**Kick-off: four-wheel-drive robotic pool cleaner with caddy and control box**

Pool dealers want a corded cleaner that private owners can run, empty and put away alone. We plan 30,000 sets a year at a works cost of about €230.

We are a plastics moulder with our own toolroom. Our largest press takes a moulding up to 550 mm long. The assembly line works with hand screwdrivers, and nothing on it may need shimming or adjusting.

**In the pool**
- Pools to 12 by 6 m and 2 m deep, chlorinated or salt. The control box stands 3.5 m back, midway along a long side.
- Cleans floor, walls and waterline.
- Scrubs a strip at least 220 mm wide and travels at least 12 m/min.
- Moves at least 14 m³/h of water, filters to 100 micron, and holds 5 litres of debris, up to 2 kg wet.

**Power**
- European mains socket, 230 V; 150 W in continuous running.
- No more than 30 V DC in the water.
- The control box stays outdoors and gets hosed.

**Handling**
- Robot no larger than 530 by 470 by 310 mm and no heavier than 10.5 kg dry. Robot, caddy and box together stay under 14 kg without cables.
- The owner pulls it out by its nose while it is full of water: 220 N.
- Emptying the debris and renewing the worn scrubbing surface need no tools.
- The stored set, with its cable, stands on 550 by 550 mm of floor and no higher than 1.05 m. One person wheels it away.

Sun, sand and pool chemicals reach everything outside the sealed parts. Owners won't grease or adjust anything.

---

I start with what the robot has to push against. Foam should trim its weight in water to about 0.6 kg, or 6 N, an estimate that the pool must confirm. Hull drag at 12 m/min is a few newtons. So the drive needs little force to travel. The scrubbing takes more, and I allow 0.3 N m for each half of a brush roller.

**Four wheels and a brush from two motors**

Steering comes from running the two sides at different speeds, so each side needs at least one motor. One motor per wheel would add two gearmotors and two more sealed shafts, and the €230 aim rules that out. A toothed belt from the rear wheel to the front would need its tension set, which the line can't do, and sand would get under it. I choose spur gears, module 2, which are coarse enough to pass sand.

Each motor gives 0.55 N m at 200 rpm. Its 18-tooth pinion drives a 34-tooth gear, and a second 18-tooth pinion on that shaft runs in a 90-tooth ring inside the wheel. The ratio is 34/18 × 90/18 = 9.44. With 80 % efficiency, a side gets 0.55 × 9.44 × 0.8 = 4.2 N m. On wheels of 103 mm radius the speed is 200/9.44 = 21 rpm, or 13.7 m/min.

Two equal gears meshing directly between the axles would turn the front wheels backwards. An idler between them restores the direction. The front wheel's ring also turns the brush through one more pinion, at 200 × 18/34 = 106 rpm. The brush turns the same way as the wheels, and its blade tips move at 0.57 m/s against 0.23 m/s of travel, so it sweeps dirt back to the intake. After the brush has taken its 0.3 N m, each side still has about 26 N at the tyres. Grip will give out before torque does.

At the motor's peak of 0.75 N m the transmission shaft carries 0.75 × 34/18 = 1.42 N m, which is 79 N on a pinion tooth. Over 8 mm of face that is about 79/(8 × 2 × 0.31) = 16 MPa, under the roughly 30 MPa that acetal teeth bear for ten million turns. Their wear, wet and without grease, is to be tested. One mould makes all eight pinions, which again serves the cost.

The motor pinions and the 34-tooth gears sit outside the hull's side walls, under side covers. That leaves the full width between the walls for the filter. Each cover is located by the idler's pin and clocked by a slot over one boss, so it needs no adjustment. It also carries the wheels' stub axles, 12 mm of 316 stainless with a hexagon drawn into a moulded socket. If two wheels carry the 220 N robot, each stub sees 110 N at 10.5 mm from the socket: 1,155/170 = 7 MPa, where 316 yields at about 200. The ASA socket is weaker and still has to be calculated.

**One dry room**

Three separate motor housings would need three large seals and joints between them. I put both gearmotors, the pump motor and their board in a single block of glass-filled polypropylene, which hardly swells in water. It has one large O-ring, 3 mm cord squeezed by about a fifth between spigot and rebate, and one M12 connector. Each of the three shafts leaves through two lip seals with grease between them. The block is closed and leak-tested before it is lowered into the hull, through slots that open upward. Thin baffles then close the slots.

**Water path**

The brush throws dirt toward an intake of 30 by 208 mm. At 14 m³/h the water enters at 0.62 m/s. A rubber scraper behind the intake ends 6 mm above the floor. A flap keeps the dirt in when the pump stops.

A bag reached from below would mean turning a wet robot over. I use a canister that lifts out through a lid in the top, with about 1,100 cm² of 100 micron mesh. A riser duct inside it carries the dirt over a wall.

The propeller has a 30 mm pitch and sweeps 4,280 mm² at 2,800 rpm. Without slip that is 21.6 m³/h, so it may lose a third and still reach 14. The jet leaves rearward, 30 degrees upward, and so pushes the robot forward and down. The vanes behind the propeller come off with the grille, and the propeller then draws out through its duct.

**Power through 18 m of cable**

The far corner is 11.2 m from the box, plus 2 m of depth, so I buy 18 m of floating cable. The motors take 2 × 0.8 + 3.7 A at 24 V, or 127 W. A 30 V supply would stand right at the limit for the water, and one that is 2 % high would break it with 30.6 V, so I choose 28 V. At 4.9 A, the 1.5 mm² cores lose 2.1 V and 10 W, and the motors still get their 24 V. The supply sits in the control box with the mains. Inside the robot the cable is clamped under the nose, laid over pegs above the gears, and passed through an open notch to the block. The gearmotor plugs don't fit the pump's header.

**Standing it up**

Lying flat, the robot takes 478 of the 550 mm of floor and leaves 72 mm for a tube and carrying wheels. Stored nose up with a 20 degree lean, it needs about 380 mm. The rear wheels stand in a moulded cradle, and the brush bearing leans on a rest on the 25 mm aluminium tube. The control box hangs in keyholes on the handle, and the coiled cable hangs on a hook.

**Materials and assembly**

At 30,000 a year, moulding puts bosses, bearing seats and screw holes into the parts themselves. The hull is ASA for the sun, the canister and caddy polypropylene, and gears and wheels acetal. The robot's tyres are TPU, and shafts and screws stainless. The box is flame-retardant PC-ABS, because mains is inside.

The line fits the flaps and the closed block to the chassis, then the gears, the cable and the upper body. Brush cores, covers, pinions and wheels follow, and canister and lid come last. The brush mat wraps round its cores and hooks into a slot, so the owner changes it in place.

**Check against the brief**

The model that follows doesn't yet have the changes asked for below. Those under debris, walls and filtering hold up its release.

- Volume and press: the press size is met; the longest moulding is the cradle, 466 of 550 mm. Press hours for 30,000 sets are still to be added up.
- Robot size: met, 478 by 425 by 278 mm, and 301 mm high with the taller canister and the thicker float asked for below.
- Mass: not shown. The budgets of 9.5 kg for the robot and 12.5 kg for the set leave 1 and 1.5 kg, before the taller hull; the parts must be summed, and the set weighed.
- Stored set: met, about 475 by 466 mm and 930 mm high. The 23 mm taller robot pushes the coil out, to 498 mm at most. One person tips it back onto its two wheels, and the robot then leans harder on its rest.
- Scrubbed width: open. The 235 mm of blades within 245 mm pass the 220 mm in sum, but the centre bearing leaves a 10 mm gap. The blades must lean into it up to the bearing's 3.6 mm leg, and the dealers must agree to leave the last 4 mm or so to the next pass.
- Speed: met, 13.7 m/min at rated motor speed.
- Pool size: met, 18 m of cable for 13.2 m.
- Power: to be measured. 137 W/0.94 = 146 W in continuous running leaves only 4 W for the boards. Peaks reach 6.2 A, 175 W, and the supply is bought for brief peaks of 7.1 A, 200 W. Whether it stays cool enough in a closed box in the sun is to be worked out.
- Voltage in the water: met, 28 V nominal, and 28 × 1.02 = 28.6 V at the top of the supply's 2 % tolerance.
- Filtering: met at the mesh, 100 micron. Water that leaks in round lid and body goes past it unfiltered, so those gaps need a seal before release.
- Flow: to be tested.
- Debris: missed. The canister holds 5.7 litres in all, but the riser takes its share and leaves about 4.4. The canister, and the lid and hull with it, must grow 15 mm taller: 236 × 227 × 15 mm adds 0.8 litres, which makes about 5.2, and the robot is then 293 mm high. The stream needs some of that room over the riser, so a trial fill must show the 5 litres. The 2 kg load is to be tested.
- Walls and waterline: missed, and my largest doubt. At 14 m³/h the jet gives about 3 N, of which 2.7 N lifts the robot up the wall and 1.5 N presses it on. The tyres must hold the other 3.3 N, so they also need suction under the belly. On 1.5 N alone that is a friction of 2.2, so about 0.3 litres more foam, settled by weighing the first robot in water, must cut the weight there to 3 N and the tyres' share to 0.3 N. It makes the lid's float of 242 × 152 mm 8 mm thicker, and the robot 301 mm high. The climb is to be tested with debris aboard and with the nose out of the water, which both add weight, and the grip on the floor with only 3 + 1.5 = 4.5 N on the tyres.
- Lifting at 220 N: to be tested, and the full robot is to be weighed, since the taller canister alone adds 8 N of water. If the rear screws take nothing, each front screw carries 110 N.
- Sealing at 2 m, and of the hosed box: to be tested.
- No tools for emptying and brush: met.
- No adjusting on the line, and no greasing: met by layout. Wear in sand is to be tested, and so are the 301 clips and the 304 latch spring in salt water.
- Hand screwdrivers: missed. Circlips, nuts, pressed pins and welded meshes need pliers, spanners, a press and a welder, so the works must add these to the line.
- Sun and pool chemicals: not shown. The acetal, polypropylene and PC-ABS outside need UV-stabilised grades, and the acetal must be aged in chlorinated water.
- Cost: not costed; parts and labour must be summed against the €230. Two drive motors, one sealed block and the shared pinion serve it.

Some weak spots stay open. The stub's hexagon is 0.04 mm larger than its socket, which is finer than moulding usually holds, so the socket needs crush ribs. The open lid stops on heels only 11 mm long, so a push at its nose grows about thirtyfold there; the canister's top is worse. Both need longer heels. The gaps round lid and body leak an estimated 450 mm² against 6,240 mm² of intake.

design.py (build123d, millimetres) builds the pieces and their assembly, and ends with product, the parts list, where each made piece names the folder of its shop programs. Its other words: bodies: what moves as one, the first standing still; joins: how the copies of a body hold; joints: a tree, each at 0 in the pose drawn; after: joints that move first; holds_by: the pair that keeps a setting, or hand, or load; loose: taken away before the rest moves; stops: copies that meet at the end of a range; couples: gears, screws, belts and cables; springs: their two ends; cables: drawn only; order: each copy with the way it comes from, and how far; show: about six seconds of the product at work; comes_out: pulls right out; slack: loose by nature, but captive; in_place: wound, tied or threaded where it sits; limbs: a latch, tab or flap that bends as part of its piece; carries: the load of its use; yearly: how many are made in a year; spec: the ratings, loads, sizes and flows of such a product; turn: leaves its place by turning; drives: what moves each axis; tools: tool points with their payload. Part 1 of 5:

FILE: design.py
"""Four-wheel-drive robotic pool cleaner, parked nose up on its caddy with control box and cable."""

import functools
import math

from build123d import *


# The robot's pieces are drawn in its own frame: X forward, Y to its left, Z up from the pool floor, origin under the rear axle.
WHEEL_R = 103
WHEELBASE = 272
TYRE_W = 36
FRONT_WHEEL_Y, REAR_WHEEL_Y = 151, 176  # inner faces of the tyres
REAR_AXLE, FRONT_AXLE = (0, WHEEL_R), (WHEELBASE, WHEEL_R)
LEAN = 20  # of the parked robot, from upright
PARKED_AXLE_Z = 142  # rear axle above the floor
WALL = 3
SEAM_GAP, LID_GAP = 0.8, 0.25
STRETCH, TYRE_STRETCH = 0.025, 0.015  # soft sleeves, and the stiffer tyres, are made this much under their seats

# Screws for plastics (outside diameters)
BIG_SCREW, SCREW, SMALL_SCREW = 4.2, 3.5, 2.9

# Gearing
MODULE, PRESSURE_ANGLE, BACKLASH = 2, 20, 0.4
RING_TEETH, PINION_TEETH, GEAR_TEETH = 90, 18, 34
FACE = 8  # width of the gears' teeth
SHAFT_D, SHAFT_FLAT, PINION_FLAT = 8, 3, 2.6  # the flats lie this far from the axis
JOURNAL_D = 6
SHAFT_PLAY = 0.05
D_BORE, D_LEAD = SHAFT_D + 0.15, 0.4  # hubs slide onto the flats, and stand between a shoulder and a clip
E_CLIP, E_GROOVE = (11, 0.7), (5, 0.75)  # DIN 6799 5: outside and thickness; diameter and width of its groove
CIRCLIP_T, CIRCLIP_GROOVE = 0.8, (7.6, 0.9)  # DIN 471 8 x 0.8
PINION_HUB = 6.3  # the circlip lies sunk in the pinion's face


# ---------------------------------------------------------------- modelling helpers
SIDE = Plane.XZ  # sketch x is X, sketch y is Z, and its normal points to -Y
FRONT = Plane.YZ  # sketch x is Y, sketch y is Z, and its normal points to +X
CUT, KEEP = Mode.SUBTRACT, Mode.INTERSECT
FAR = 600  # beyond every piece


def tan(degrees):
    return math.tan(math.radians(degrees))


def polar(radius, degrees, centre=(0, 0)):
    return centre[0] + radius * math.cos(math.radians(degrees)), centre[1] + radius * math.sin(math.radians(degrees))


def bearing_of(origin, target):
    return math.degrees(math.atan2(target[1] - origin[1], target[0] - origin[0]))


def between(points, x):
    """The height at x of the broken line through points."""
    points = sorted(p[:2] for p in points)
    (x0, z0), (x1, z1) = next(((a, b) for a, b in zip(points, points[1:]) if x <= b[0]), points[-2:])
    return z0 + (z1 - z0) * (x - x0) / (x1 - x0)


def outline(corners, inset=0):
    """A closed outline through corners (x, y) or (x, y, radius), moved inward by inset."""
    spots = [Vector(c[0], c[1]) for c in corners]
    sense = math.copysign(1, sum(a.cross(b).Z for a, b in zip(spots, spots[1:] + spots[:1])))
    bends = []
    for k, corner in enumerate(corners):
        into, out = (spots[k] - spots[k - 1]).normalized(), (spots[(k + 1) % len(spots)] - spots[k]).normalized()
        turn = math.atan2(into.cross(out).Z, into.dot(out))
        inward = (Vector(-into.Y, into.X) + Vector(-out.Y, out.X)).normalized() * sense
        tip = spots[k] + inward * (inset / math.cos(turn / 2))
        hollow = math.copysign(1, turn * sense)
        radius = max(corner[2] - inset * hollow, 0.3) if len(corner) > 2 and corner[2] else 0
        leg = radius * math.tan(abs(turn) / 2)
        bends.append((tip - into * leg, tip + inward * (hollow * radius * (1 / math.cos(turn / 2) - 1)), tip + out * leg, radius))
    edges = []
    for (start, middle, end, radius), following in zip(bends, bends[1:] + bends[:1]):
        if radius:
            edges.append(Edge.make_three_point_arc(start, middle, end))
        if (following[0] - end).length > 1e-6:
            edges.append(Edge.make_line(end, following[0]))
    return Wire(edges)


def oblong(x0, x1, y0, y1, radius=0):
    return [(x0, y0, radius), (x1, y0, radius), (x1, y1, radius), (x0, y1, radius)]


def six_sides(across, at=(0, 0)):
    return [polar(across / math.sqrt(3), 60 * k, at) for k in range(6)]


def both_sides(half):
    """Corners on the +y side, completed by their mirror images."""
    return [*half, *((c[0], -c[1], *c[2:]) for c in half[::-1] if c[1])]


def stack(corners, levels, plane=Plane.XY, smooth=False):
    """A loft through one outline at levels (height, inset)."""
    solid = Solid.make_loft([plane.offset(height) * outline(corners, inset) for height, inset in levels], ruled=not smooth)
    if smooth:
        return solid
    flat = lambda face: Face(Wire.make_polygon([face.position_at(u, v) for u, v in ((0, 0), (1, 0), (1, 1), (0, 1))]))
    return Solid(Shell([flat(face) if face.geom_type == GeomType.BSPLINE and face.is_planar else face for face in solid.faces()]))


def prism(corners, start, end, draft=0, inset=0, plane=Plane.XY):
    """An outline extruded from start to end; with draft it shrinks on the way."""
    if draft:
        return stack(corners, [(start, inset), (end, inset + abs(end - start) * tan(draft))], plane)
    return Solid.extrude(plane.offset(start) * Face(outline(corners, inset)), plane.z_dir * (end - start))


def slab(corners, y0=-FAR, y1=FAR, inset=0):
    """An outline in X and Z, extruded from y0 to y1."""
    return prism(corners, -y1, -y0, 0, inset, SIDE)


def under(line, lift=0, y0=-FAR, y1=FAR):
    """All that lies under a line in X and Z."""
    line = [(c[0], c[1] + lift, *c[2:]) for c in line]
    return slab([*line, (line[-1][0], -FAR), (line[0][0], -FAR)], y0, y1)


def rod(d, start, end, at=(0, 0), draft=0, plane=Plane.XY):
    """A round bar or cone: d across at start, drafted toward end."""
    base = Plane(plane.from_local_coords((*at, start)), plane.x_dir, plane.z_dir * math.copysign(1, end - start))
    length = abs(end - start)
    return Solid.make_cone(d / 2, d / 2 - length * tan(draft), length, base) if draft else Solid.make_cylinder(d / 2, length, base)


def rod_y(d, start, end, at, draft=0):
    """A round bar along Y through the point at = (X, Z)."""
    return rod(d, -start, -end, at, draft, SIDE)


def turned(corners, inset=0):
    """An outline (radius, z) revolved about Z."""
    return Solid.revolve(SIDE * Face(outline(corners, inset)), 360, Axis.Z)


def flipped(shape):
    return shape.mirror(Plane.XZ)


def pair(shape):
    return [shape, flipped(shape)]


def ring_of(shape, count, start=0):
    return [shape.rotate(Axis.Z, start + 360 * k / count) for k in range(count)]


def rounded(solid, pick, radius):
    return solid.fillet(radius, [edge for edge in solid.edges() if pick(edge)])


def pilot(d, mouth, end, at=(0, 0), plane=Plane.XY, draft=0.55):
    """The cored hole for a thread-forming screw of size d, with its lead-in."""
    way = math.copysign(1, end - mouth)
    hole = turned([(0, mouth - way * 0.5), (0.5 * d, mouth - way * 0.5), (0.5 * d, mouth), (0.41 * d, mouth + way * 0.6), (0.41 * d - abs(end - mouth) * tan(draft), end), (0, end)])
    return plane * Pos(*at) * hole


def pilot_y(d, mouth, end, at):
    return pilot(d, -mouth, -end, at, SIDE)


def bore(d, start, end, at=(0, 0), plane=Plane.XY, lead=0.4):
    """A plain seat with a lead-in chamfer at start."""
    way = math.copysign(1, end - start)
    hole = turned([(0, start - way * 0.5), (d / 2 + lead, start - way * 0.5), (d / 2 + lead, start), (d / 2, start + way * lead), (d / 2, end), (0, end)])
    return plane * Pos(*at) * hole


def bore_y(d, start, end, at):
    return bore(d, -start, -end, at, SIDE)


def d_hole(start, end, flat=SHAFT_FLAT, d=D_BORE, flats=2):
    """The bore with flats that keys a hub on an 8 mm shaft."""
    way = math.copysign(1, end - start)
    return bore(d, start, end, lead=D_LEAD) - ring_of(prism(oblong(flat + (d - SHAFT_D) / 2, d, -d, d), start + way * D_LEAD, end + way), flats)


def teeth(count, tip, root, thinner):
    """Involute teeth, the first on +x; each flank is one arc. tip and root are radii."""
    pitch = MODULE * count / 2
    base = pitch * math.cos(math.radians(PRESSURE_ANGLE))
    involute = lambda r: math.tan(a := math.acos(min(base / r, 1))) - a
    half = lambda r: math.degrees((math.pi * MODULE / 2 - thinner) / 2 / pitch + involute(pitch) - involute(r))
    low, step, edges = max(base, root), 360 / count, []
    middle = (low + tip) / 2
    for k in range(count):
        spot = lambda r, side, n=k: polar(r, n * step + side * half(r))
        for side in (-1, 1):
            edges.append(Edge.make_three_point_arc(spot(low, side), spot(middle, side), spot(tip, side)))
            if low > root:
                edges.append(Edge.make_line(spot(root, side), spot(low, side)))
        edges.append(Edge.make_line(spot(tip, -1), spot(tip, 1)))
        edges.append(Edge.make_three_point_arc(spot(root, 1), polar(root - 0.1 * MODULE, (k + 0.5) * step), spot(root, -1, k + 1)))
    return Face(Wire.combine(edges)[0])


def one(builder):
    """The finished piece: one valid solid."""
    (solid,) = builder.part.solids()
    return solid


# ---------------------------------------------------------------- wheels; z runs from the tyre's inner face outward
RIM_R, RIM_Z = 95.5, (1, 33)
RIM_BEAD, RIM_BEAD_Z, BEAD_FOOT = 0.6, 21.5, 1.3
DISH_Z = (20, 23)  # back and front of the dish
RING_Z, RING_DRAFT = 9.5, 0.6  # the internal teeth stand on the back of the dish, and reach to here
RING_TIP_R, RING_ROOT_R = MODULE * (RING_TEETH / 2 - 0.7), MODULE * (RING_TEETH / 2 + 1.25)
TYRE_KEYS, TYRE_KEY = 12, (4, 2)  # ribs across the rim drive the tyre: their width and height
SPOKE_Z = (31.5, 28.5)  # crown of the spokes at the hub and at the rim
POCKET = [(25, 0, 30), (78, -85), (110, -85), (110, 85), (78, 85)]  # between two spokes
GROOVE_R, GROOVE_W, GROOVE_DEPTH = (24, 82), 9, 3.2  # the flute that pairs each spoke
TRIM_RING_R = (83.5, 87.3)
HUB_Z, HUB_D = (9, 25), 19.6
CAP_D, CAP_RING_D = 30, 38
CAP_BARB, CAP_BARB_W, CAP_CATCH_Z, CAP_FOOT_Z = 0.6, 6, 27.8, HUB_Z[1] + 0.1  # three barbs snap each cap into its wheel
PRY_SLOT = (4, 2)  # for a screwdriver
STUB_D, STUB_BUSH_D = 12, 14
TYRE_LIP_R, TREAD_DEPTH, TREAD_BLOCKS = 90.5, 2, 30


def spoke_pad(drop, radius):
    return turned([(0, DISH_Z[0] + 1 - drop), (radius, DISH_Z[0] + 1 - drop), (radius - 0.4, SPOKE_Z[1] - drop), (40, SPOKE_Z[0] - drop, 400), (0, SPOKE_Z[0] - drop)])


def flute(grow=0):
    """A shallow spindle along the middle of a spoke."""
    (r0, r1), middle = GROOVE_R, GROOVE_W + grow
    tip = middle - GROOVE_DEPTH - 0.6
    with BuildPart() as spindle:
        with BuildSketch():
            with BuildLine():
                ThreePointArc((r0, tip), ((r0 + r1) / 2, middle), (r1, tip))
                Polyline((r1, tip), (r1, 0), (r0, 0), (r0, tip))
            make_face()
        revolve(axis=Axis.X)
    return Pos(0, 0, SPOKE_Z[0] + GROOVE_W + 2 - GROOVE_DEPTH) * Rot(0, 3.1, 0) * Rot(90, 0, 0) * spindle.part


def bead(foot, crest):
    """The ridge round the rim, on which the tyre's groove sits."""
    return [(foot, RIM_BEAD_Z - BEAD_FOOT), (crest, RIM_BEAD_Z - 0.5), (crest, RIM_BEAD_Z + 0.5), (foot, RIM_BEAD_Z + BEAD_FOOT)]


def ring_gaps(z):
    """The outline of the wheel's internal teeth at a height; they are drafted."""
    draft = (DISH_Z[0] - z) * tan(RING_DRAFT)
    return Pos(0, 0, z) * teeth(RING_TEETH, RING_ROOT_R + draft, RING_TIP_R + draft, -BACKLASH / 4 - 2 * draft).outer_wire()


def tyre_keys(play, end):
    """The ribs on the rim, or with play their grooves in the tyre."""
    wide, high = TYRE_KEY
    return ring_of(prism(oblong(RIM_R - 2, RIM_R + high + play, -wide / 2 - play, wide / 2 + play), RIM_BEAD_Z + play, end, -0.6 if play else 0.6), TYRE_KEYS, 180 / TYRE_KEYS)


def barb_windows(r):
    """The mould reaches through these from behind to form the ledges for the cap's barbs."""
    return ring_of(prism(oblong(r - 0.7, r + 1.1, -CAP_BARB_W / 2 - 0.6, CAP_BARB_W / 2 + 0.6), CAP_CATCH_Z + 0.2, DISH_Z[0] - 1, -0.6), 3, 60)


@functools.cache
def make_wheel():
    (low, high), (back, front), (r0, r1) = RIM_Z, DISH_Z, TRIM_RING_R
    with BuildPart() as spokes:
        add(spoke_pad(0, r0 + 2))
        add(ring_of(stack(POCKET, [(front, 0), (front + 4, -1.2), (front + 7, -3.4), (front + 9, -6.5)]), 3, 60), mode=CUT)
    with BuildPart() as hollow:
        add(spoke_pad(WALL, r0))
        add(ring_of(prism(POCKET, back - 4, front + 9, -16, -1.4), 3, 60), mode=CUT)
        add([rod(CAP_RING_D - 2, front - 1, high, draft=-1), *ring_of(flute(WALL - 0.6), 3)], mode=CUT)
    with BuildPart() as wheel:
        with BuildSketch(SIDE):  # rim with its bead, and the dish
            Polygon((0, back), (RIM_R - 2.8, back), (RIM_R - 2.5, low), (RIM_R - 0.3, low), *bead(RIM_R, RIM_R + RIM_BEAD), (RIM_R - 0.2, high), (RIM_R - 2.4, high), (RIM_R - 2.6, front), (0, front), align=None)
        revolve(axis=Axis.Z)
        add(spokes.part)
        add(turned([(r0, front - 1), (r1, front - 1), (r1 - 0.4, high + 1, 1), (r0 + 1, high + 1, 1)]))
        add(turned([(0, front), (CAP_RING_D / 2 + 1, front), (CAP_RING_D / 2, high + 1.5, 2.5), (0, high + 1.5)]))
        add(hollow.part, mode=CUT)
        add(ring_of(flute(), 3), mode=CUT)
        add(tyre_keys(0, low))
        add(turned(oblong(RING_TIP_R - 1, RIM_R - 1.5, RING_Z, back)) - Solid.make_loft([ring_gaps(z) for z in (RING_Z, back)], ruled=True))
        add(rod(HUB_D + 0.6, HUB_Z[1] - 1, HUB_Z[0], draft=1))
        add(bore(CAP_D, high + 1.5, HUB_Z[1]), mode=CUT)
        add(barb_windows(CAP_D / 2), mode=CUT)
        add(bore(STUB_BUSH_D, HUB_Z[0], high), mode=CUT)
    return one(wheel)


@functools.cache
def make_tyre():
    tight, middle, edge = RIM_R * (1 - TYRE_STRETCH), TYRE_W / 2, RIM_Z[1]
    notch = [(-1, -3.6), (middle - 6, -3), (middle - 1, -0.5), (middle - 1, 2), (middle - 8, 3), (-1, 3.6)]  # along z, and round the tread
    tread = Plane((0, 0, 0), (0, 0, 1), (1, 0, 0))
    with BuildPart() as tyre:
        add(turned([(tight, 0), *bead(tight, tight + RIM_BEAD), (tight, edge), (TYRE_LIP_R, edge), (TYRE_LIP_R + 0.2, TYRE_W, 1),
                    (WHEEL_R - 1.5, TYRE_W, 4), (WHEEL_R + 0.1, middle, 40), (WHEEL_R - 1.5, 0, 4)]))
        add(tyre_keys(0.1, -1), mode=CUT)
        inner = prism(notch, WHEEL_R - TREAD_DEPTH - 0.4, WHEEL_R + 2, -10, plane=tread)
        add(ring_of(inner, TREAD_BLOCKS), mode=CUT)
        add(ring_of(inner.mirror(Plane.XY.offset(middle)), TREAD_BLOCKS, 180 / TREAD_BLOCKS), mode=CUT)
    return one(tyre)


def hub_cap(r, rim, crown):
    """A domed cap with a dimple, whose skirt stands on the wheel's hub."""
    crest, (wide, deep) = CAP_CATCH_Z - 0.3, PRY_SLOT
    barb = slab([(r - 0.8, CAP_FOOT_Z + 0.2), (r - 0.4, CAP_FOOT_Z + 0.2), (r + CAP_BARB, crest - 0.3), (r + CAP_BARB, CAP_CATCH_Z), (r - 0.8, CAP_CATCH_Z)], -CAP_BARB_W / 2, CAP_BARB_W / 2)
    with BuildPart() as cap:
        with BuildSketch(SIDE):
            with BuildLine():
                Polyline((r - 0.5, rim), (r - 0.08, rim - 0.4), (r, crest), (r - 0.2, CAP_FOOT_Z), (r - 1.1, CAP_FOOT_Z), (r - 1.3, rim - 1.4))
                ThreePointArc((r - 1.3, rim - 1.4), (r / 2, crown - 2.1), (2.2, crown - 1.9))
                Polyline((2.2, crown - 1.9), (0, crown - 1.9), (0, crown - 0.6), (1.6, crown - 0.6), (2.2, crown))
                ThreePointArc((2.2, crown), (r / 2, crown - 0.3), (r - 0.5, rim))
            make_face()
        revolve(axis=Axis.Z)
        add(ring_of(barb, 3, 60))
        add(prism(oblong(r - deep, r + 1, -wide / 2, wide / 2), rim - deep, crown, -1), mode=CUT)
    return one(cap)


@functools.cache
def make_hub_cap():
    return hub_cap(CAP_D / 2 - 0.1, RIM_Z[1] + 1.2, TYRE_W + 0.5)


# ---------------------------------------------------------------- the robot's skin: upper body, lid and what sits on them
SKIRT_Z = 60
# Cross sections: X, half width at the skirt, shoulder crease (Y, Z), valley beside the hump (Y, Z), crown Z
SKIN = [(-170, 140, (104, 256), (50, 262), 265), (-100, 142, (109, 260), (52, 266), 269), (-40, 145, (114, 261), (54, 269), 273), (20, 147, (119, 256), (56, 269), 276),
        (90, 147.5, (123, 248), (58, 266), 278), (160, 147.5, (125, 236), (61, 259), 277), (220, 147.5, (126, 223), (66, 246), 268), (270, 147.5, (124, 209), (72, 228), 250),
        (310, 147.5, (117, 199), (76, 209), 224), (345, 146, (103, 190), (76, 193), 197), (390, 142, (78, 168), (58, 170), 172)]
TAIL, TAIL_BOW = [(-158, 60), (-40, 264, 26), (12, 284)], 600  # on the centre line; bowed in plan to this radius
NOSE, NOSE_BOW = [(372, 60), (368, 171, 16), (342, 191)], 660  # with its handle it stays behind the tyres, which meet a wall first
LID_SEAM = [(-200, 249), (-30, 247), (84, 235, 900), (212, 214, 12), (229, 199, 12), (315, 188, 300), (420, 176)]
BODY_EDGE = [(-200, 186), (-66, 188, 10), (-34, 208, 50), (32, 211, 70), (84, 164, 100), (157, 110, 200), (190, 92), (224, 128), (318, 128), (345, 90), (420, 90)]
FENDER = [(-110, 160, 156), (-72, 197, 165), (-44, 218, 170), (-9, 231, 172), (28, 229, 172), (66, 211, 167), (106, 181, 157), (141, 151, 149), (176, 118, 138)]  # X, crest Z, reach Y
SCOOP = [(60, 19), (110, 27), (175, 33), (215, 28), (240, 16)]  # finger scoop under the lid's edge: X, radius
SCOOP_AXIS = (159, 251, 8)  # Y, Z at X = 0, and its fall toward the nose in degrees
MOUTH_Y, MOUTH_Z, MOUTH_R, BAY_X = 124.5, 142, 30, 340  # the opening over the brush
LID_NOTCH = [(319, 79, 12), (380, 97), (420, 99)]  # the lid ends short of the handle
NOSE_DECK = Plane((LID_SEAM[-2][0], 0, LID_SEAM[-2][1])).rotated((0, -bearing_of(*LID_SEAM[-2:]), 0))  # on the deck ahead of the lid, x down its slope
HAND_HOLE, HAND_EDGE_R, HAND_COLLAR = oblong(4, 33, -48, 48, 10), 2.5, 22  # on that deck; the fingers bear on a collar this deep
CABLE_ENTRY, GROMMET_HOLE = (333, -64), 16.2
HATCH = both_sides([(14, 24, 2), (25.5, 24, 2), (25.5, 119.5, 2), (269, 119.5, 2), (269, 24, 2), (273.7, 24, 2)])  # the canister lifts out through it, with its hinge and hasp
LID_RIBS, LID_RIB_T, LID_LAND = (11, 275.2), 1.2, oblong(128, 212, 125.2, 140)  # with the lid's edge they land on the deck all round the hatch
HOLD_DOWNS, HOLD_DOWN_Y, HOLD_DOWN_L, HOLD_DOWN_GAP = (40, 148, 256), 115, 20, 0.5  # ribs that keep the sides of the canister's top shut against the filter's pressure
LID_VENTS, LID_VENT, DECK_VENT = (-9, 0, 9), (16, 3.5), (4, (-31, 0))  # they let the air out as the robot sinks
GRIP = [(346.5, 75, 3), (388, 56)]  # the grey handle in plan
GRIP_LOW_Z, GRIP_SCREWS, GRIP_SEAT_Z = 150, [(352, 58), (352, -58)], 172
TRIM = [(107, 84, 2), (150, 99, 150), (215, 99, 120), (253, 82, 2), (215, 70, 90), (130, 69, 30)]
TRIM_FIELD, TRIM_FIELD_DEPTH = [(148, 76, 2), (158, 94, 3), (212, 93, 3), (204, 76, 2)], 0.5
TRIM_PEGS, TRIM_T, TRIM_GLUE = [(140, 84), (222, 85)], 1.7, 0.35
LATCH_PAD = [(279.6, 0), (280, 25, 4), (299, 21, 30), (310, 8, 6), (310.2, 0)]
LATCH_PIVOT, LATCH_SPRING_X, LATCH_SWING = (294, 223), 283, 6
HOLDER_SCREWS, HOLDER_Z = [(284, 35), (284, -35)], 203
HINGE, HINGE_Y, HINGE_PIN, HINGE_PIN_L, LATCH_PIN_L = (-43, 248), 95, 4, 28, 16
EYES_Y, FORKS_Y = [(HINGE_Y + a, HINGE_Y + b) for a, b in ((-9.1, -3.3), (3.3, 9.1))], [(HINGE_Y + a, HINGE_Y + b) for a, b in ((-14.3, -9.4), (-3, 3), (9.4, 14.3))]
LID_OPEN, HINGE_R, LID_STOP, LID_HEEL = 100, 5.5, 6, 11  # the heels land on a pad this far from the hinge, and reach this far along it
TROUGH = [(-16, 0.4), (-6.4, -3.9), (-3.2, -6.6), (1.6, -7.2), (7, 2), (-16, 2)]  # about the hinge; the lid's rear edge swings down into it
LID_FLOAT, LID_FLOAT_UNDER = oblong(28, 270, -76, 76, 12), [(0, 254), (176, 224), (300, 224)]  # foam fills the crown of the lid
CABLE_D, CABLE_SQUEEZE = 9, 1.5
CLAMP_Y, CLAMP_Z, CLAMP_SEAT_Z, CLAMP_T = -98, 150, 167, 4  # strain relief under the deck
CLAMP_SCREWS = [(CABLE_ENTRY[0] + side * (CABLE_D + 1.2), CLAMP_Y) for side in (1, -1)]
FRONT_POSTS, POST_TOP_Z = [(298, 102), (298, -102)], 168  # body to chassis
REAR_TAB, REAR_TAB_Y, REAR_TAB_T = (-12, 172), 135, 2.7  # body to chassis
LIP_EDGE = [(-90, 172), (-66, 178), (-38, 214), (-12, 225), (62, 225), (124, 217), (160, 201), (210, 201), (229, 187), (296, 178), (310, 169), (330, 169)]  # of the lip that laps inside the chassis
LIP_T, LIP_PLAY, AIR_SLIT = 1.2, 0.1, 4
OUTLET, PUMP_TILT = (-78, 198), 30  # centre of the jet on the tail, and its rise
GRILLE, GRILLE_Z = oblong(-46, 45, -62, 62, 22), (0, 8)

# The pump's frame: z runs from the outlet down the shaft into the robot, x is up and forward, y is -Y.
PUMP = Plane((OUTLET[0], 0, OUTLET[1]), (math.sin(math.radians(PUMP_TILT)), 0, math.cos(math.radians(PUMP_TILT))), (math.cos(math.radians(PUMP_TILT)), 0, -math.sin(math.radians(PUMP_TILT))))


def skin_net(row):
    """The Bezier points of half a section: flank, shoulder and hump."""
    _, w, (ys, zs), (yv, zv), crown = row
    high, peak = zs - SKIRT_Z, zv + (crown - zv) * 4 / 3
    return [(w, SKIRT_Z), (w - 2, SKIRT_Z + 0.5 * high), (w - 4, zs - 0.17 * high), (ys, zs),
            (ys - 0.25 * (ys - yv), zs + 0.55 * (zv - zs)), (ys - 0.6 * (ys - yv), zs + 0.92 * (zv - zs)), (yv, zv), (0.62 * yv, peak), (-0.62 * yv, peak)]


@functools.cache
def skin_tube(inset):
    nets = [[Vector(row[0], y, z) for y, z in skin_net(row)] for row in SKIN]
    wires = []
    for k, net in enumerate(nets):
        ahead, behind, points = nets[min(k + 1, len(nets) - 1)], nets[max(k - 1, 0)], []
        for i, spot in enumerate(net[:-1]):
            ways = [(b - a).normalized() for a, b in ((net[max(i - 1, 0)], spot), (spot, net[i + 1])) if a != b]
            normal = sum((Vector(0, w.Z, -w.Y) for w in ways), Vector()).normalized()
            along = ahead[i] - behind[i]
            points.append(spot - normal * (inset * math.hypot(1, along.dot(normal) / along.X) / normal.dot(Vector(0, ways[0].Z, -ways[0].Y))))
        points[0] = Vector(points[0].X, points[0].Y, SKIRT_Z - inset)
        right = [Vector(p.X, -p.Y, p.Z) for p in points]
        spans = [points[0:4], points[3:7], [points[6], points[7], right[7], right[6]], right[6:2:-1], right[3::-1]]
        wires.append(Wire([*(Edge.make_bezier(*span) for span in spans), Edge.make_line(right[0], points[0])]))
    return Solid.make_loft(wires)


def bowed(profile, radius, inset):
    """An end of the hull: its profile turned about an upright axis."""
    way = math.copysign(1, profile[0][0])
    axis_x = profile[0][0] - way * radius
    (x0, z0), (x1, z1) = profile[0], profile[1][:2]
    foot = (x0 - (x1 - x0) * 80 / (z1 - z0), z0 - 80)
    shoulder = (profile[-1][0] - way * 60, 330)
    face = SIDE * Face(outline([foot, *profile[1:], shoulder, (axis_x + way * 8, 330), (axis_x + way * 8, foot[1])], inset))
    axis = Axis((axis_x, 0, 0), (0, 0, 1))
    return Solid.revolve(face.rotate(axis, -86), 172, axis)


@functools.cache
def skin(inset):
    with BuildPart() as hull:
        add(skin_tube(inset))
        add(bowed(TAIL, TAIL_BOW, inset), mode=KEEP)
        add(bowed(NOSE, NOSE_BOW, inset), mode=KEEP)
    return one(hull)


def skin_z(x, y, inset=0):
    """The height of the skin over a point."""
    return max(point.Z for point, _ in skin_tube(inset).find_intersection_points(Axis((x, y, 0), (0, 0, 1))))


def fender(inset):
    wires = []
    for k, (x, crest, reach) in enumerate(FENDER):
        a, b = FENDER[max(k - 1, 0)], FENDER[min(k + 1, len(FENDER) - 1)]
        top, out = crest - inset * math.hypot(1, (b[1] - a[1]) / (b[0] - a[0])), reach - inset * 1.05
        arch = Edge.make_bezier((x, 100, top + 9), (x, out - 1, top + 4), (x, out - 2, top - 2), (x, out, top - 46))
        foot = [(x, out, top - 46), (x, out + 4, SKIRT_Z + 5 - inset), (x, 100, SKIRT_Z + 5 - inset), (x, 100, top + 9)]
        wires.append(Wire([arch, *(Edge.make_line(p, q) for p, q in zip(foot, foot[1:]))]))
    return Solid.make_loft(wires) & bowed(TAIL, TAIL_BOW, inset + 0.4)


def scoop(inset):
    y, z, fall = SCOOP_AXIS
    with BuildPart() as spindle:
        with BuildSketch():
            with BuildLine():
                Spline([(x, r + inset) for x, r in SCOOP])
                Polyline((SCOOP[-1][0], SCOOP[-1][1] + inset), (SCOOP[-1][0], 0), (SCOOP[0][0], 0), (SCOOP[0][0], SCOOP[0][1] + inset))
            make_face()
        revolve(axis=Axis.X)
    return Pos(0, y, z) * Rot(0, fall, 0) * spindle.part.solid()


def deck_z(x):
    return between(LID_SEAM, x)


@functools.cache
def body_form(inset):
    """The upper body as a solid, before its lower edge is trimmed."""
    with BuildPart() as form:
        add(skin(inset))
        add(pair(fender(inset)))
        add(pair(scoop(inset)), mode=CUT)
        add(under(LID_SEAM, -inset), mode=KEEP)
    return one(form)


def mouth(lift=0):
    return prism([(-MOUTH_Y - 3, 0), (MOUTH_Y + 3, 0), (MOUTH_Y - 3, MOUTH_Z, MOUTH_R), (-MOUTH_Y + 3, MOUTH_Z, MOUTH_R)], BAY_X, FAR, 0, -lift, FRONT)


def outlet_way(lift=0):
    """The opening for the grille, open downward."""
    x0, y0, radius = GRILLE[0]
    return PUMP * prism([(x0 - 60, y0 - 3), (GRILLE[1][0], y0, radius), (GRILLE[1][0], -y0, radius), (x0 - 60, -y0 + 3)], -200, 16, 0, -0.2 - lift)


def on_stop(along, opened=LID_OPEN, off=0):
    """The point of the shut lid that lands this far down the hinge's pad, or stays off it, when the lid is opened."""
    lean = math.degrees(math.atan2(TAIL[1][0] - TAIL[0][0], TAIL[1][1] - TAIL[0][1])) + opened
    return polar(along, -90 - lean, polar(LID_STOP - off, -lean, HINGE))


def body_wells(inset):
    """Sunk seats in the deck: for the screws into the chassis, for the handle's bosses, and for the lid's eyes and rear edge."""
    (hx, hz), foot, end = HINGE, on_stop(LID_HEEL + 2, 0), FORKS_Y[0][0]
    pocket = slab([on_stop(-10, 0), foot, (hx - 20, foot[1]), (hx - 20, hz + 6)], inset=-inset)
    trough = [SIDE.offset(y) * outline([(hx + size * x, hz + size * z) for x, z in TROUGH], -inset) for y, size in ((-end, 0.4), (-30, 1), (30, 1), (end, 0.4))]
    return [*(rod(10 + 2 * inset, POST_TOP_Z + WALL - inset, 260, at, -1) for at in FRONT_POSTS),
            *(rod(8.6 + 2 * inset * 0.7, GRIP_SEAT_Z - inset * 0.8, 260, at, -1) for at in GRIP_SCREWS),
            *(s for y0, y1 in EYES_Y for s in pair(pocket & prism(oblong(hx - 30, hx + 30, y0 - 0.4, y1 + 0.4), hz + 8, hz - 20, 0.6, -inset * 1.1))), Solid.make_loft(trough, ruled=True)]


def hand_collar(inset):
    """The hand hole's collar as a solid. It is open toward the tail, so that no air stays under the nose."""
    rear, depth = HAND_HOLE[0][0], HAND_COLLAR - inset / 4
    return NOSE_DECK * (prism(HAND_HOLE, -1, -depth, 1, inset - WALL) & slab([(rear + 2, 0), (rear + 14, -HAND_COLLAR), (FAR, -HAND_COLLAR), (FAR, 0)]))


def hand_way():
    """The hand hole with its rounded edge."""
    plate = (prism(HAND_HOLE, 0, -HAND_COLLAR - 1, 0, -WALL - 1) - prism(HAND_HOLE, 1, -HAND_COLLAR - 2, 1)).solid()
    plate = plate.fillet(HAND_EDGE_R, plate.faces().sort_by(Axis.Z)[-1].inner_wires()[0].edges())
    return NOSE_DECK * (prism(HAND_HOLE, 2, -HAND_COLLAR - 1, 0, -HAND_EDGE_R - 0.2) - Pos(0, 0, 0.05) * plate - prism(HAND_HOLE, -HAND_COLLAR - 0.5, -40, 0, -9))


def tub_lip():
    """It laps inside the chassis's side walls and bulkhead, and a tongue fills the top of each slot of the motor block; a slit beside it vents the fender."""
    low, mx, top = LIP_EDGE[-1][1], DRIVE_MOTOR[0], CABLE_NOTCH[1] + CABLE_D / 2 + 0.1
    wide, half = tub_y(low) - LIP_PLAY - LIP_T, block_slot(top) - LIP_PLAY
    lip = tub_room(LIP_PLAY) - under(LIP_EDGE) - prism(oblong(-200, between([c[1::-1] for c in TUB[-2:]], low) - WALL - LIP_PLAY - LIP_T, -wide, wide), low, 270, 0.6)
    tongue = prism(oblong(mx - half, mx + half, CHASSIS_Y - 2.3, CHASSIS_Y - 0.3), top, 250, -0.6)
    return lip + pair(tongue) - pair(prism(oblong(mx - half - 1, mx - half + AIR_SLIT, wide - 3, CHASSIS_Y + 2), top - 1, 260, 0.6))


@functools.cache
def make_upper_body():
    hx, hz = HINGE
    anvil = lambda reach, low: prism(oblong(CABLE_ENTRY[0] - reach, CABLE_ENTRY[0] + reach, CLAMP_Y - 1.3, CLAMP_Y + 1.3), low, 200, -0.6)
    fork = [(hx - HINGE_R - 0.35, hz - 22), (hx + 7, hz - 22), (hx + 7, hz - 2), (hx + HINGE_R + 0.1, hz - 2), (hx + HINGE_R, hz + HINGE_R, HINGE_R - 0.1), (hx - HINGE_R, hz + HINGE_R, HINGE_R - 0.1)]
    with BuildPart() as room:
        add(body_form(WALL))
        add([*body_wells(WALL), hand_collar(0), tub_lip()], mode=CUT)
        add([*(rod(2 * SCREW + 0.4, CLAMP_SEAT_Z, 200, at, -1) for at in CLAMP_SCREWS), anvil(CABLE_D / 2, CLAMP_Z + CABLE_D - CABLE_SQUEEZE), anvil(CABLE_D - 1.5, CLAMP_SEAT_Z + 0.5)], mode=CUT)
        add(pair(prism(oblong(REAR_TAB[0] - 9, REAR_TAB[0] + 9, REAR_TAB_Y, REAR_TAB_Y + REAR_TAB_T - 0.1), REAR_TAB[1] - 8, 250, -0.6)), mode=CUT)  # tabs for the rear screws
    with BuildPart() as body:
        add(body_form(0))
        add(pair(slab(fork) & prism(oblong(hx - 10, hx + 10, FORKS_Y[0][0] + 0.2, FORKS_Y[-1][1] - 0.1), hz + 6, hz - 23, -0.6)))  # the eyes' pockets part it into forks
        add(room.part, mode=CUT)
        add(under(BODY_EDGE).cut(slab(oblong(REAR_TAB[0] - 12, REAR_TAB[0] + 12, 150, 260), -REAR_TAB_Y - 5, REAR_TAB_Y + 5)), mode=CUT)
        add([mouth(), outlet_way()], mode=CUT)
        add([prism(HATCH, 150, 270), hand_way(), rod(DECK_VENT[0], HINGE[1] - 8, HINGE[1], DECK_VENT[1])], mode=CUT)
        add(prism(oblong(LATCH_PIVOT[0], LATCH_PIVOT[0] + 11.5, -LATCH_WEB / 2 - 1.2, LATCH_WEB / 2 + 1.2, 1), 150, 270), mode=CUT)  # the latch hooks under its rear edge
        add(body_wells(0), mode=CUT)
        add([*(rod(BIG_SCREW + 0.4, POST_TOP_Z - 1, POST_TOP_Z + 5, at) for at in FRONT_POSTS), *(rod(SCREW + 0.4, GRIP_SEAT_Z - 5, GRIP_SEAT_Z + 1, at) for at in GRIP_SCREWS)], mode=CUT)
        add(rod(GROMMET_HOLE, 170, 200, CABLE_ENTRY), mode=CUT)
        add(pair(rod_y(BIG_SCREW + 0.4, REAR_TAB_Y - 2, REAR_TAB_Y + 4.5, REAR_TAB)), mode=CUT)
        add([pilot(SCREW, CLAMP_SEAT_Z, CLAMP_SEAT_Z + deep, at) for at, deep in zip(CLAMP_SCREWS, (11, 15))], mode=CUT)
        add(pair(rod_y(HINGE_PIN, FORKS_Y[0][0] - 1, FORKS_Y[-1][1] + 1, HINGE)), mode=CUT)
    return one(body)


@functools.cache
def make_cable_clamp():
    """A yoke that squeezes the cable against a rib of the upper body."""
    (x1, y), (x0, _) = CLAMP_SCREWS
    with BuildPart() as bar:
        add(prism(oblong(x0, x1, y - 4.4, y + 4.4), CLAMP_Z - CLAMP_T, CLAMP_Z, 1))
        add([rod(11, CLAMP_Z - CLAMP_T, CLAMP_SEAT_Z, at, 1) for at in CLAMP_SCREWS])
        add([s for at in CLAMP_SCREWS for s in (rod(7.8, CLAMP_Z - CLAMP_T, CLAMP_SEAT_Z - WALL, at, 1), rod(SCREW + 0.4, CLAMP_Z, CLAMP_SEAT_Z + 1, at))], mode=CUT)
    return one(bar)


@functools.cache
def lid_form(inset):
    with BuildPart() as form:
        add(skin(inset))
        add(prism(both_sides(LID_NOTCH), 180, 240, -6, -inset), mode=CUT)
    return one(form)


def post(at, foot, d, inset=1):
    """A boss that hangs from the lid."""
    return rod(d, foot, skin_z(*at) + 6, at, -0.6) & skin_tube(inset)


def fork_ways():
    """Notches in the lid's rear wall."""
    return [s for y0, y1 in FORKS_Y for s in pair(rod_y(2 * LID_STOP, y0 - 0.3, y1 + 0.3, HINGE))]


def lid_vents():
    """They straddle the rear rib, and so vent the rooms on both sides of it."""
    x, (long, wide) = LID_RIBS[0], LID_VENT
    return [prism(oblong(x - long / 2, x + long / 2, y - wide / 2, y + wide / 2, 1.7), skin_z(x, y, WALL) - 0.6, 280, -1) for y in LID_VENTS]


def hold_down(x):
    """A rib that hangs from the lid and ends just over the side rail of the canister's top."""
    plan = oblong(x - HOLD_DOWN_L / 2, x + HOLD_DOWN_L / 2, HOLD_DOWN_Y - LID_RIB_T / 2, HOLD_DOWN_Y + LID_RIB_T / 2)
    return (prism(plan, between(BASKET_RIM, x), 280, -0.6) - under(BASKET_RIM, BASKET_WALL + HOLD_DOWN_GAP)) & lid_form(1)


@functools.cache
def make_lid():
    hx, hz = HINGE
    eye = [on_stop(LID_HEEL), on_stop(3), (hx - 2.4, hz - HINGE_R, 5), (hx + HINGE_R, hz - HINGE_R, 5), (hx + HINGE_R + 0.1, hz - 0.4), (hx + 8.5, hz - 0.4), (hx + 11.6, hz + 10), (hx - 3, hz + 8.2, 10), on_stop(LID_HEEL, off=3.5)]
    with BuildPart() as lid:
        add(lid_form(0))
        add(lid_form(WALL), mode=CUT)
        ribs = [prism(oblong(x - LID_RIB_T / 2, x + LID_RIB_T / 2, -140, 140), deck_z(x) - 1, 280, -0.6) for x in LID_RIBS]
        add([rib & lid_form(1) for rib in (*ribs, *pair(prism(LID_LAND, 240, 200, 0.6)))])
        add([under(LID_SEAM), under(LID_SEAM, LID_GAP) - prism(oblong(LID_RIBS[0] - 2, LID_RIBS[1] + 2, -FAR, FAR), 0, FAR), *fork_ways()], mode=CUT)
        add([s for x in HOLD_DOWNS for s in pair(hold_down(x))])
        add([s for y in EYES_Y for s in pair(slab(eye, *y))])  # hinge eyes, whose heels stop the open lid
        for y0, y1 in EYES_Y:  # gussets
            rib = prism(oblong(hx, hx + 60, (y0 + y1) / 2 - 1.7, (y0 + y1) / 2 + 1.7), hz - 1, 280, -0.6)
            add(pair(slab([(hx + 7, hz + 1), (hx + 8.5, hz + 1), (hx + 15, hz + 17), (hx + 7, hz + 17)], y0, y1) & lid_form(1)))
            add(pair(slab([(hx + 7.5, hz), (hx + 20, hz), (hx + 50, hz + 15), (hx + 50, 280), (hx + 7.5, 280)]) & rib & lid_form(1)))
        add(pair(rod_y(HINGE_PIN + 0.25, EYES_Y[0][0] - 1, EYES_Y[-1][1] + 1, HINGE)), mode=CUT)
        add(lid_vents(), mode=CUT)
        add([post(at, HOLDER_Z, 7) for at in HOLDER_SCREWS])
        add([pilot(SCREW, HOLDER_Z, skin_z(*at, WALL) - 0.5, at, draft=0.3) for at in HOLDER_SCREWS], mode=CUT)
        add(prism(both_sides([(LATCH_PAD[0][0] - 1.5, *LATCH_PAD[1][1:]), *LATCH_PAD[2:-1]]), 205, 260, 0, -0.9), mode=CUT)
        add([rod(4, 200, 280, (x, side * y)) for x, y in TRIM_PEGS for side in (1, -1)], mode=CUT)
    return one(lid)


@functools.cache
def make_left_trim():
    with BuildPart() as trim:
        add(prism(TRIM, 215, 280, 1))
        add(skin_tube(-TRIM_T - TRIM_GLUE), mode=KEEP)
        add([skin_tube(-TRIM_GLUE), prism(TRIM_FIELD, 215, 280, -1) - skin_tube(TRIM_FIELD_DEPTH - TRIM_T - TRIM_GLUE)], mode=CUT)
        for at in TRIM_PEGS:
            top = skin_z(*at)
            add(Pos(*at) * turned([(0, top - 5.5), (1.6, top - 5.5), (1.88, top - 4.8), (1.95, top + 1.1), (0, top + 1.1)]) & skin_tube(-1))
    return one(trim)


@functools.cache
def make_right_trim():
    with BuildPart() as trim:
        add(mirror(make_left_trim(), Plane.XZ, mode=Mode.PRIVATE))
    return one(trim)


def bridge(inset):
    """The bar over the mouth, on which the handle lies."""
    return bowed(NOSE, NOSE_BOW, inset) & under(LID_SEAM, -inset)


@functools.cache
def make_handle():
    with BuildPart() as handle:
        add(prism(both_sides(GRIP), GRIP_LOW_Z, 200, 1))
        add(NOSE_DECK * prism(HAND_HOLE, -HAND_COLLAR, 12, 0, -WALL), mode=CUT)
        add(bridge(-2.4), mode=KEEP)
        add(bridge(-0.2), mode=CUT)
        add([rod(7.2, GRIP_SEAT_Z, 200, at, -1) & bridge(-1) for at in GRIP_SCREWS])
        add([pilot(SCREW, GRIP_SEAT_Z, GRIP_SEAT_Z + 9, at) for at in GRIP_SCREWS], mode=CUT)
    return one(handle)


LATCH_WEB, HOLDER_T, LATCH_BARB = 4, 3, 2.4
HOOK_X = (LATCH_PIVOT[0] + 0.6, LATCH_PIVOT[0] + 8)  # the arm that reaches through the holder and the deck
SPRING_Z, SPRING_D, SPRING_WIRE, SPRING_FREE = (HOLDER_Z, 226), 8, 0.7, 30
PAD_TOP = [(278, 247), (296, 235.8, 60), (312, 224)]


@functools.cache
def make_latch():
    (px, pz), (rear, front), seat = LATCH_PIVOT, HOOK_X, SPRING_Z[1]
    catch, low = deck_z(px) - WALL - 0.35, HOLDER_Z - HOLDER_T
    pad = [*PAD_TOP, *((c[0] - 1.5, c[1] - 3.6, *c[2:]) for c in PAD_TOP[::-1])]
    with BuildPart() as latch:
        add(stack(pad, [(-26, 0.7), (0, 0), (26, 0.7)], SIDE))
        add(prism(both_sides(LATCH_PAD), 200, 260), mode=KEEP)
        with BuildSketch(SIDE):  # web with the spring's peg, the eye and the hook
            Polygon((281, 243), (281, seat + 3), (LATCH_SPRING_X - 4, seat + 2), (LATCH_SPRING_X - 4, seat), (LATCH_SPRING_X - 1.5, seat), (LATCH_SPRING_X - 1, seat - 4), (LATCH_SPRING_X + 1, seat - 4), (LATCH_SPRING_X + 1.5, seat), (px - 6, seat),
                    (px - 5, pz - 4), (rear, pz - 10), (rear, catch), (px - LATCH_BARB, catch), (px - LATCH_BARB, catch - 1), (rear + 1.5, catch - 7), (rear + 4.2, catch - 7), (rear + 4.2, low - 6), (front, low - 1), (front, 229), (296, 233.5), align=None)
        extrude(amount=LATCH_WEB / 2, both=True)
        add(rod_y(HINGE_PIN + 0.25, -5, 5, LATCH_PIVOT), mode=CUT)
    return one(latch)


@functools.cache
def make_latch_holder():
    (px, pz), (rear, front), low = LATCH_PIVOT, HOOK_X, HOLDER_Z - HOLDER_T
    free, gap = (pz - low) * tan(LATCH_SWING) + 0.05, LATCH_WEB / 2 + 0.3
    with BuildPart() as holder:
        add(prism(both_sides([(277.5, 41, 5), (292, 41, 5), (309.5, 10, 3)]), low, HOLDER_Z))
        add(pair(slab([(px - 6.5, low + 1), (px + 8, low + 1), (px + 4.3, pz + 4.3, 4), (px - 4.3, pz + 4.3, 4)]) & prism(oblong(px - 20, px + 20, gap, gap + 3.6), low, pz + 6, 0.6)))
        add(rod(4.4, low + 1, HOLDER_Z + 5, (LATCH_SPRING_X, 0), 3))
        add(prism(oblong(rear, front + free, -gap, gap), low - 1, HOLDER_Z + 1), mode=CUT)  # its ends stop the latch
        add(rod_y(HINGE_PIN, -9, 9, LATCH_PIVOT), mode=CUT)
        add([rod(SCREW + 0.4, low - 1, HOLDER_Z + 1, at) for at in HOLDER_SCREWS], mode=CUT)
    return one(holder)


@functools.cache
def make_latch_spring():
    with BuildPart() as spring:
        with BuildSketch():
            Circle(SPRING_D / 2)
            Circle(SPRING_D / 2 - SPRING_WIRE, mode=CUT)
        extrude(amount=SPRING_Z[1] - SPRING_Z[0])
    return one(spring)


# ---------------------------------------------------------------- gear trains, one each side
RING_OFFSET = MODULE * (RING_TEETH - PINION_TEETH) / 2
SHAFT_ANGLE, BRUSH_ANGLE, MOTOR_ANGLE = 15, 47, 184
REAR_SHAFT = polar(RING_OFFSET, -SHAFT_ANGLE, REAR_AXLE)
FRONT_SHAFT = polar(RING_OFFSET, 180 + SHAFT_ANGLE, FRONT_AXLE)
BRUSH = polar(RING_OFFSET, -BRUSH_ANGLE, FRONT_AXLE)
IDLER = polar(MODULE * GEAR_TEETH, math.degrees(math.acos((FRONT_SHAFT[0] - REAR_SHAFT[0]) / 2 / (MODULE * GEAR_TEETH))), REAR_SHAFT)
DRIVE_MOTOR = polar(MODULE * (GEAR_TEETH + PINION_TEETH) / 2, MOTOR_ANGLE, REAR_SHAFT)
CHASSIS_Y, BUSH_SEAT_Y, GEAR_Y, COVER_Y = 127, 129.3, 131.3, 146
DRUM_Z, PINION_Z = 7.5, RING_Z + 0.3  # the cover's drum and the pinion, from the tyre's inner face
END_PLAY, BUSH_FLANGE = 0.3, 1
BUSH_BOSS = PINION_Z - END_PLAY - BUSH_FLANGE - DRUM_Z  # brings the bush up to the back of the pinion
IDLER_PIN, IDLER_PIN_Y = (8, 18), 126
STUB_SOCKET, STUB_HEX, STUB_THREAD, STUB_PITCH, STUB_TAPPED = 14, 13, 6, 1, 13
BRUSH_R, BRUSH_Y, BLADES = 51.5, (5, 122.5), 28  # the blades reach 1 mm below the tyres
SLEEVE_R, CORE_R, CORE_HUB = 29.5, 26, 8  # the mat's sleeve, its core, and the length of the core's hub
BEARING_W, BRUSH_HOLE = 8, SHAFT_D + 1  # a brush shaft runs in the centre bearing and the side cover, and passes the chassis free


def spur(count):
    return teeth(count, MODULE * (count / 2 + 1), MODULE * (count / 2 - 1.15), BACKLASH / 2)


def gear_blank(count, hub, web):
    """A moulded spur gear with its web in the middle."""
    rim = MODULE * (count / 2 - 1.25) - 3
    with BuildPart() as gear:
        extrude(spur(count), FACE, dir=(0, 0, 1))
        add(turned([(hub / 2, -1), (rim, -1), (rim - 0.3, (FACE - web) / 2), (hub / 2 + 0.3, (FACE - web) / 2)]), mode=CUT)
        add(turned([(hub / 2, FACE + 1), (rim, FACE + 1), (rim - 0.3, (FACE + web) / 2), (hub / 2 + 0.3, (FACE + web) / 2)]), mode=CUT)
    return gear.part


@functools.cache
def make_pinion():
    with BuildPart() as pinion:
        add(gear_blank(PINION_TEETH, 14, 3))
        add([d_hole(0, FACE + 1, PINION_FLAT), rod(16, PINION_HUB, FACE + 1)], mode=CUT)
    return one(pinion)


@functools.cache
def make_transmission_gear():
    with BuildPart() as gear:
        add(gear_blank(GEAR_TEETH, 14, 3))
        add(d_hole(FACE, -1), mode=CUT)
    return one(gear)


@functools.cache
def make_idler_gear():
    with BuildPart() as gear:
        add(gear_blank(GEAR_TEETH, 14, 3))
        add(bore(IDLER_PIN[0] + 0.2, 0, FACE + 1), mode=CUT)
    return one(gear)


def shaft_sizes(kind):
    """Along Y: the inner end, the shoulder of its journal, the end of the inner flats, the start of the pinion's flats, the outer end."""
    pinion = (REAR_WHEEL_Y if kind == "rear" else FRONT_WHEEL_Y) + PINION_Z
    inner = (0.3, *BRUSH_Y) if kind == "brush" else (BUSH_SEAT_Y - 5, GEAR_Y, GEAR_Y + FACE)
    return (*inner, pinion + D_LEAD, pinion + FACE)

def shaft_grooves(kind):
    """Diameter, start and end of the grooves for the clips."""
    _, shoulder, _, _, end = shaft_sizes(kind)
    pinion = end - FACE
    clips = [(E_GROOVE[0], y - E_GROOVE[1], y) for y in sorted({shoulder, GEAR_Y})]
    return [*clips, (CIRCLIP_GROOVE[0], pinion + PINION_HUB, pinion + PINION_HUB + CIRCLIP_GROOVE[1])]


def shaft(kind):
    start, shoulder, flat_end, flat_start, end = shaft_sizes(kind)
    big, small = (SHAFT_D - SHAFT_PLAY) / 2, (JOURNAL_D - SHAFT_PLAY) / 2
    with BuildPart() as bar:
        with BuildSketch(SIDE):
            Polygon((0, start), (small - 0.4, start), (small, start + 0.4), (small, shoulder), (big - 0.3, shoulder), (big, shoulder + 0.3), (big, end - 0.3), (big - 0.3, end), (0, end), align=None)
            for d, low, high in shaft_grooves(kind):
                Polygon((d / 2, low), (SHAFT_D, low), (SHAFT_D, high), (d / 2, high), align=None, mode=CUT)
        revolve(axis=Axis.Z)
        with BuildSketch(SIDE):
            Polygon((SHAFT_FLAT, shoulder - 1), (SHAFT_D, shoulder - 1), (SHAFT_D, flat_end), (SHAFT_FLAT, flat_end), align=None)
            Polygon((PINION_FLAT, flat_start), (SHAFT_D, flat_start), (SHAFT_D, end + 1), (PINION_FLAT, end + 1), align=None)
            mirror(about=Plane.YZ)
        extrude(amount=SHAFT_D, both=True, mode=CUT)
    return one(bar)


@functools.cache
def make_rear_shaft():
    return shaft("rear")


@functools.cache
def make_front_shaft():
    return shaft("front")


@functools.cache
def make_brush_shaft():
    return shaft("brush")


STUB_Z, STUB_SHOULDER_Z, STUB_LEAD = (DRUM_Z - STUB_SOCKET, HUB_Z[1] + END_PLAY), DRUM_Z - END_PLAY, 1.5


@functools.cache
def make_stub_axle():
    """Tapped M6 at both ends: one screw draws its hexagon onto the floor of the side cover's socket, the other keeps the wheel on."""
    (start, end), r = STUB_Z, (STUB_D - SHAFT_PLAY) / 2
    thread, core, flat = STUB_THREAD / 2, (STUB_THREAD - STUB_PITCH) / 2, STUB_HEX / 2
    with BuildPart() as stub:
        with BuildSketch(SIDE):
            Polygon((thread, start), (flat - 0.3, start), (flat - 0.3 + STUB_LEAD, start + STUB_LEAD), (flat - 0.3 + STUB_LEAD, STUB_SHOULDER_Z), (r, STUB_SHOULDER_Z), (r, end - 0.5), (r - 0.5, end),
                    (thread, end), (thread, end - STUB_TAPPED), (core, end - STUB_TAPPED), (core, start + STUB_TAPPED), (thread, start + STUB_TAPPED), align=None)
        revolve(axis=Axis.Z)
        add(prism(six_sides(STUB_HEX), start, end), mode=KEEP)
    return one(stub)


# ---------------------------------------------------------------- brush; z runs along the roller
BRUSH_LENGTH = BRUSH_Y[1] - BRUSH_Y[0]
BLADE_ROOT, BLADE_TIP, BLADE_KINK = 2.4, 1.4, (34, 2.6)  # over this length the blades sweep aside by these degrees
CORE_KEYS, CORE_BORE_R, CORE_END = 3, CORE_R - 3.1, 2.5
FLOOD_WINDOWS, FLOOD_R, FLOOD_SPOKE = 6, 11, 5  # in each core's end wall, out to its bore, so that no air stays in the roller
MAT_SLIT, MAT_LIP, MAT_BARB = 2, 2.5, 1.5  # the mat wraps round the cores, and its two edges hook into their slot
CORE_TAPER = BRUSH_LENGTH / 2 * tan(0.6)


def core_form(length, grow=0):
    """The outside of a core with its keys, large at z = 0."""
    key = prism(oblong(CORE_R - 3, CORE_R + 1.4 + grow, -1.9 - grow, 1.9 + grow), 0, length, 0.6)
    return rod(2 * (CORE_R + grow), 0, length, draft=0.6).fuse(*ring_of(key, CORE_KEYS))


@functools.cache
def make_brush_core():
    length, half = BRUSH_LENGTH / 2 - 0.1, MAT_SLIT / 2 + MAT_LIP
    with BuildPart() as core:
        add(core_form(length))
        add(turned([(7, CORE_END), (CORE_BORE_R, CORE_END), (CORE_BORE_R + CORE_TAPER * 0.95, length + 1), (0, length + 1), (0, CORE_HUB), (6.8, CORE_HUB)]), mode=CUT)
        add(d_hole(0, CORE_HUB + 1), mode=CUT)
        add(prism(oblong(-CORE_R - 2, 4 - CORE_BORE_R, -half, half), CORE_END, length + 1, -0.6), mode=CUT)
        with BuildSketch():
            Circle(CORE_BORE_R)
            Circle(FLOOD_R, mode=CUT)
            with PolarLocations(CORE_R / 2, FLOOD_WINDOWS):
                Rectangle(CORE_R, FLOOD_SPOKE, mode=CUT)
        extrude(amount=CORE_END, mode=CUT)
    return one(core)


def mat_lip(grow):
    """The section of one of the mat's edges, with the barb that hooks under the core's wall."""
    inner, outer, catch = MAT_SLIT / 2, MAT_SLIT / 2 + MAT_LIP + grow, 0.6 - CORE_BORE_R - grow
    return outline([(-CORE_R - 1, inner), (-CORE_R - 1, outer), (catch, outer), (catch, outer + MAT_BARB), (catch + 1, outer + MAT_BARB), (catch + 4, outer - 0.8), (catch + 4, inner)])


@functools.cache
def make_brush_mat():  # moulded as an open ring, as it lies on the cores
    corners = []
    for k in range(BLADES):
        for radius, half in ((SLEEVE_R, -BLADE_ROOT / 2), (BRUSH_R, -BLADE_TIP / 2), (BRUSH_R, BLADE_TIP / 2), (SLEEVE_R, BLADE_ROOT / 2)):
            corners.append(polar(radius, 360 * (k + 0.5) / BLADES - BLADE_KINK[1] / 2 + math.degrees(half / radius)))
    star, (run, sweep) = outline(corners), BLADE_KINK
    seat = core_form(BRUSH_LENGTH / 2, -CORE_R * STRETCH)
    with BuildPart() as mat:
        add(Solid.make_loft([Pos(0, 0, z) * Rot(0, 0, turn) * star for z, turn in ((0, sweep), (run, 0), (BRUSH_LENGTH, 0))], ruled=True))
        add([seat, seat.mirror(Plane.XY.offset(BRUSH_LENGTH / 2)), prism(oblong(-SLEEVE_R - 1, 0, -MAT_SLIT / 2, MAT_SLIT / 2), 0, BRUSH_LENGTH)], mode=CUT)
        add(pair(Solid.make_loft([Pos(0, 0, z) * mat_lip(grow) for z, grow in ((CORE_END + 0.5, 0), (BRUSH_LENGTH / 2, CORE_TAPER * 0.9), (BRUSH_LENGTH - CORE_END - 0.5, 0))], ruled=True)))
    return one(mat)


SHELF_Z = 106  # roof of the brush bay
BEARING_SCREWS, BEARING_HUB, BEARING_FOOT = [(301, 12), (301, -12)], 13.5, 2.7


@functools.cache
def make_brush_bearing():
    x, z = BRUSH
    with BuildPart() as bearing:
        add(slab([(294, SHELF_Z - 1), (296, 84, 30), (x - 5.5, z - 2.5), (x + 4.8, z + 3.2), (311, 84, 40), (310, SHELF_Z - 1)], -1.8, 1.8))
        add(prism([(-18, SHELF_Z), (-18, SHELF_Z - BEARING_FOOT + 0.06), (0, SHELF_Z - BEARING_FOOT - 0.12), (18, SHELF_Z - BEARING_FOOT + 0.06), (18, SHELF_Z)], 292, 312, plane=FRONT) & prism(both_sides([(293.5, 18, 3), (310.5, 18, 3), (311, 0)]) + [(293, 0)], 90, 110))
        add(pair(rod_y(BEARING_HUB, 0, BEARING_W / 2, BRUSH, 1)))
        add(rod_y(JOURNAL_D + 0.15, -5, 5, BRUSH), mode=CUT)
        add([rod(SCREW + 0.4, SHELF_Z - 5, SHELF_Z + 1, at) for at in BEARING_SCREWS], mode=CUT)
    return one(bearing)


# ---------------------------------------------------------------- chassis tub and side covers
FLOOR_Z, SILL_Z, PLINTH_Z, BULKHEAD_X = 33, 26, 42, 313
TUB = [(-76, 260), (-67, 78, 60), (-8, FLOOR_Z, 50), (152, FLOOR_Z, 60), (188, SILL_Z, 40), (211, SILL_Z), (213, PLINTH_Z - WALL), (267.5, PLINTH_Z - WALL, 4), (268.5, 66, 40), (286, SHELF_Z, 5),
       (BULKHEAD_X, SHELF_Z, 5), (BULKHEAD_X + 3, 260)]
# The walls rise to just under the upper body, whose lip laps inside them and closes the suction chamber
TUB_RIM = [(-120, 212), (-22, 230.5), (-12, 233.5), (2, 235), (22, 233.5), (62, 233.5), (124, 225), (150, 213.5), (165, 210), (182, 208.5), (200, 211), (210, 211), (229, 195.5), (296, 186.5), (322, 171), (420, 171)]
BULKHEAD, REAR_WALL_Z, BODY_GAP = [(130, 162), (121, 184)], 187, 0.15  # Y and Z of the top of the wall behind the brush bay; the rear wall's crease
CHEEK_TOP = [(354, 126, 20), (BULKHEAD_X + 4, 132)]
FLANK = [(-71.4, 260), (-72.4, REAR_WALL_Z), *TUB[1:6], (300, 19), (352, 16, 34), *CHEEK_TOP, (BULKHEAD_X + 2, 260)]  # the side walls run on as the cheeks of the brush bay
INTAKE = oblong(226.5, 256.5, -104, 104, 3)
SCRAPER_X, SCRAPER_Y, SCRAPER_T, SCRAPER_Z, SCRAPER_SCREWS = (194, 211), 120, 2.5, 6, [(200, y) for y in (-90, -30, 30, 90)]  # the rubber lip behind the intake
BASKET_GUIDES, BASKET_PLAY = (222, 252), 0.5  # ribs on the side walls lead the canister over the intake flap
FLAP_T, FLAP_HOLE, FLAP_SCREWS = 1.5, 3, [(221.5, y) for y in (-70, 0, 70)]
DRAIN_Y, DRAIN, DRAIN_SCREWS = 58, oblong(82, 104, -20, 20, 4), [(115, -16), (115, 16)]
COVER_SCREWS = {"rear": [(-42, 122), (40, 156), (-20, 66)], "front": [(246, 50), (304, 114), (242, 112)]}
COVER_SEAT_Y, COVER_BOSS, COVER_PILOT, COVER_COLLAR = 139, 9.4, COVER_SCREWS["front"][1], 4
BLOCK_SCREWS = [(19, 147), (-62, 123.5)]  # in the pump's frame
SEAL_BOSS = 21
BAFFLE = [(-8, 66, 4), (34, 66, 4), (34, 133, 4), (65, 133, 4), (65, 148, 4), (34, 148, 3), (34, 231.5, 3), (1, 234, 3), (1, 100, 8), (-8, 91, 6)]  # closes the slot in which the motor block slides in
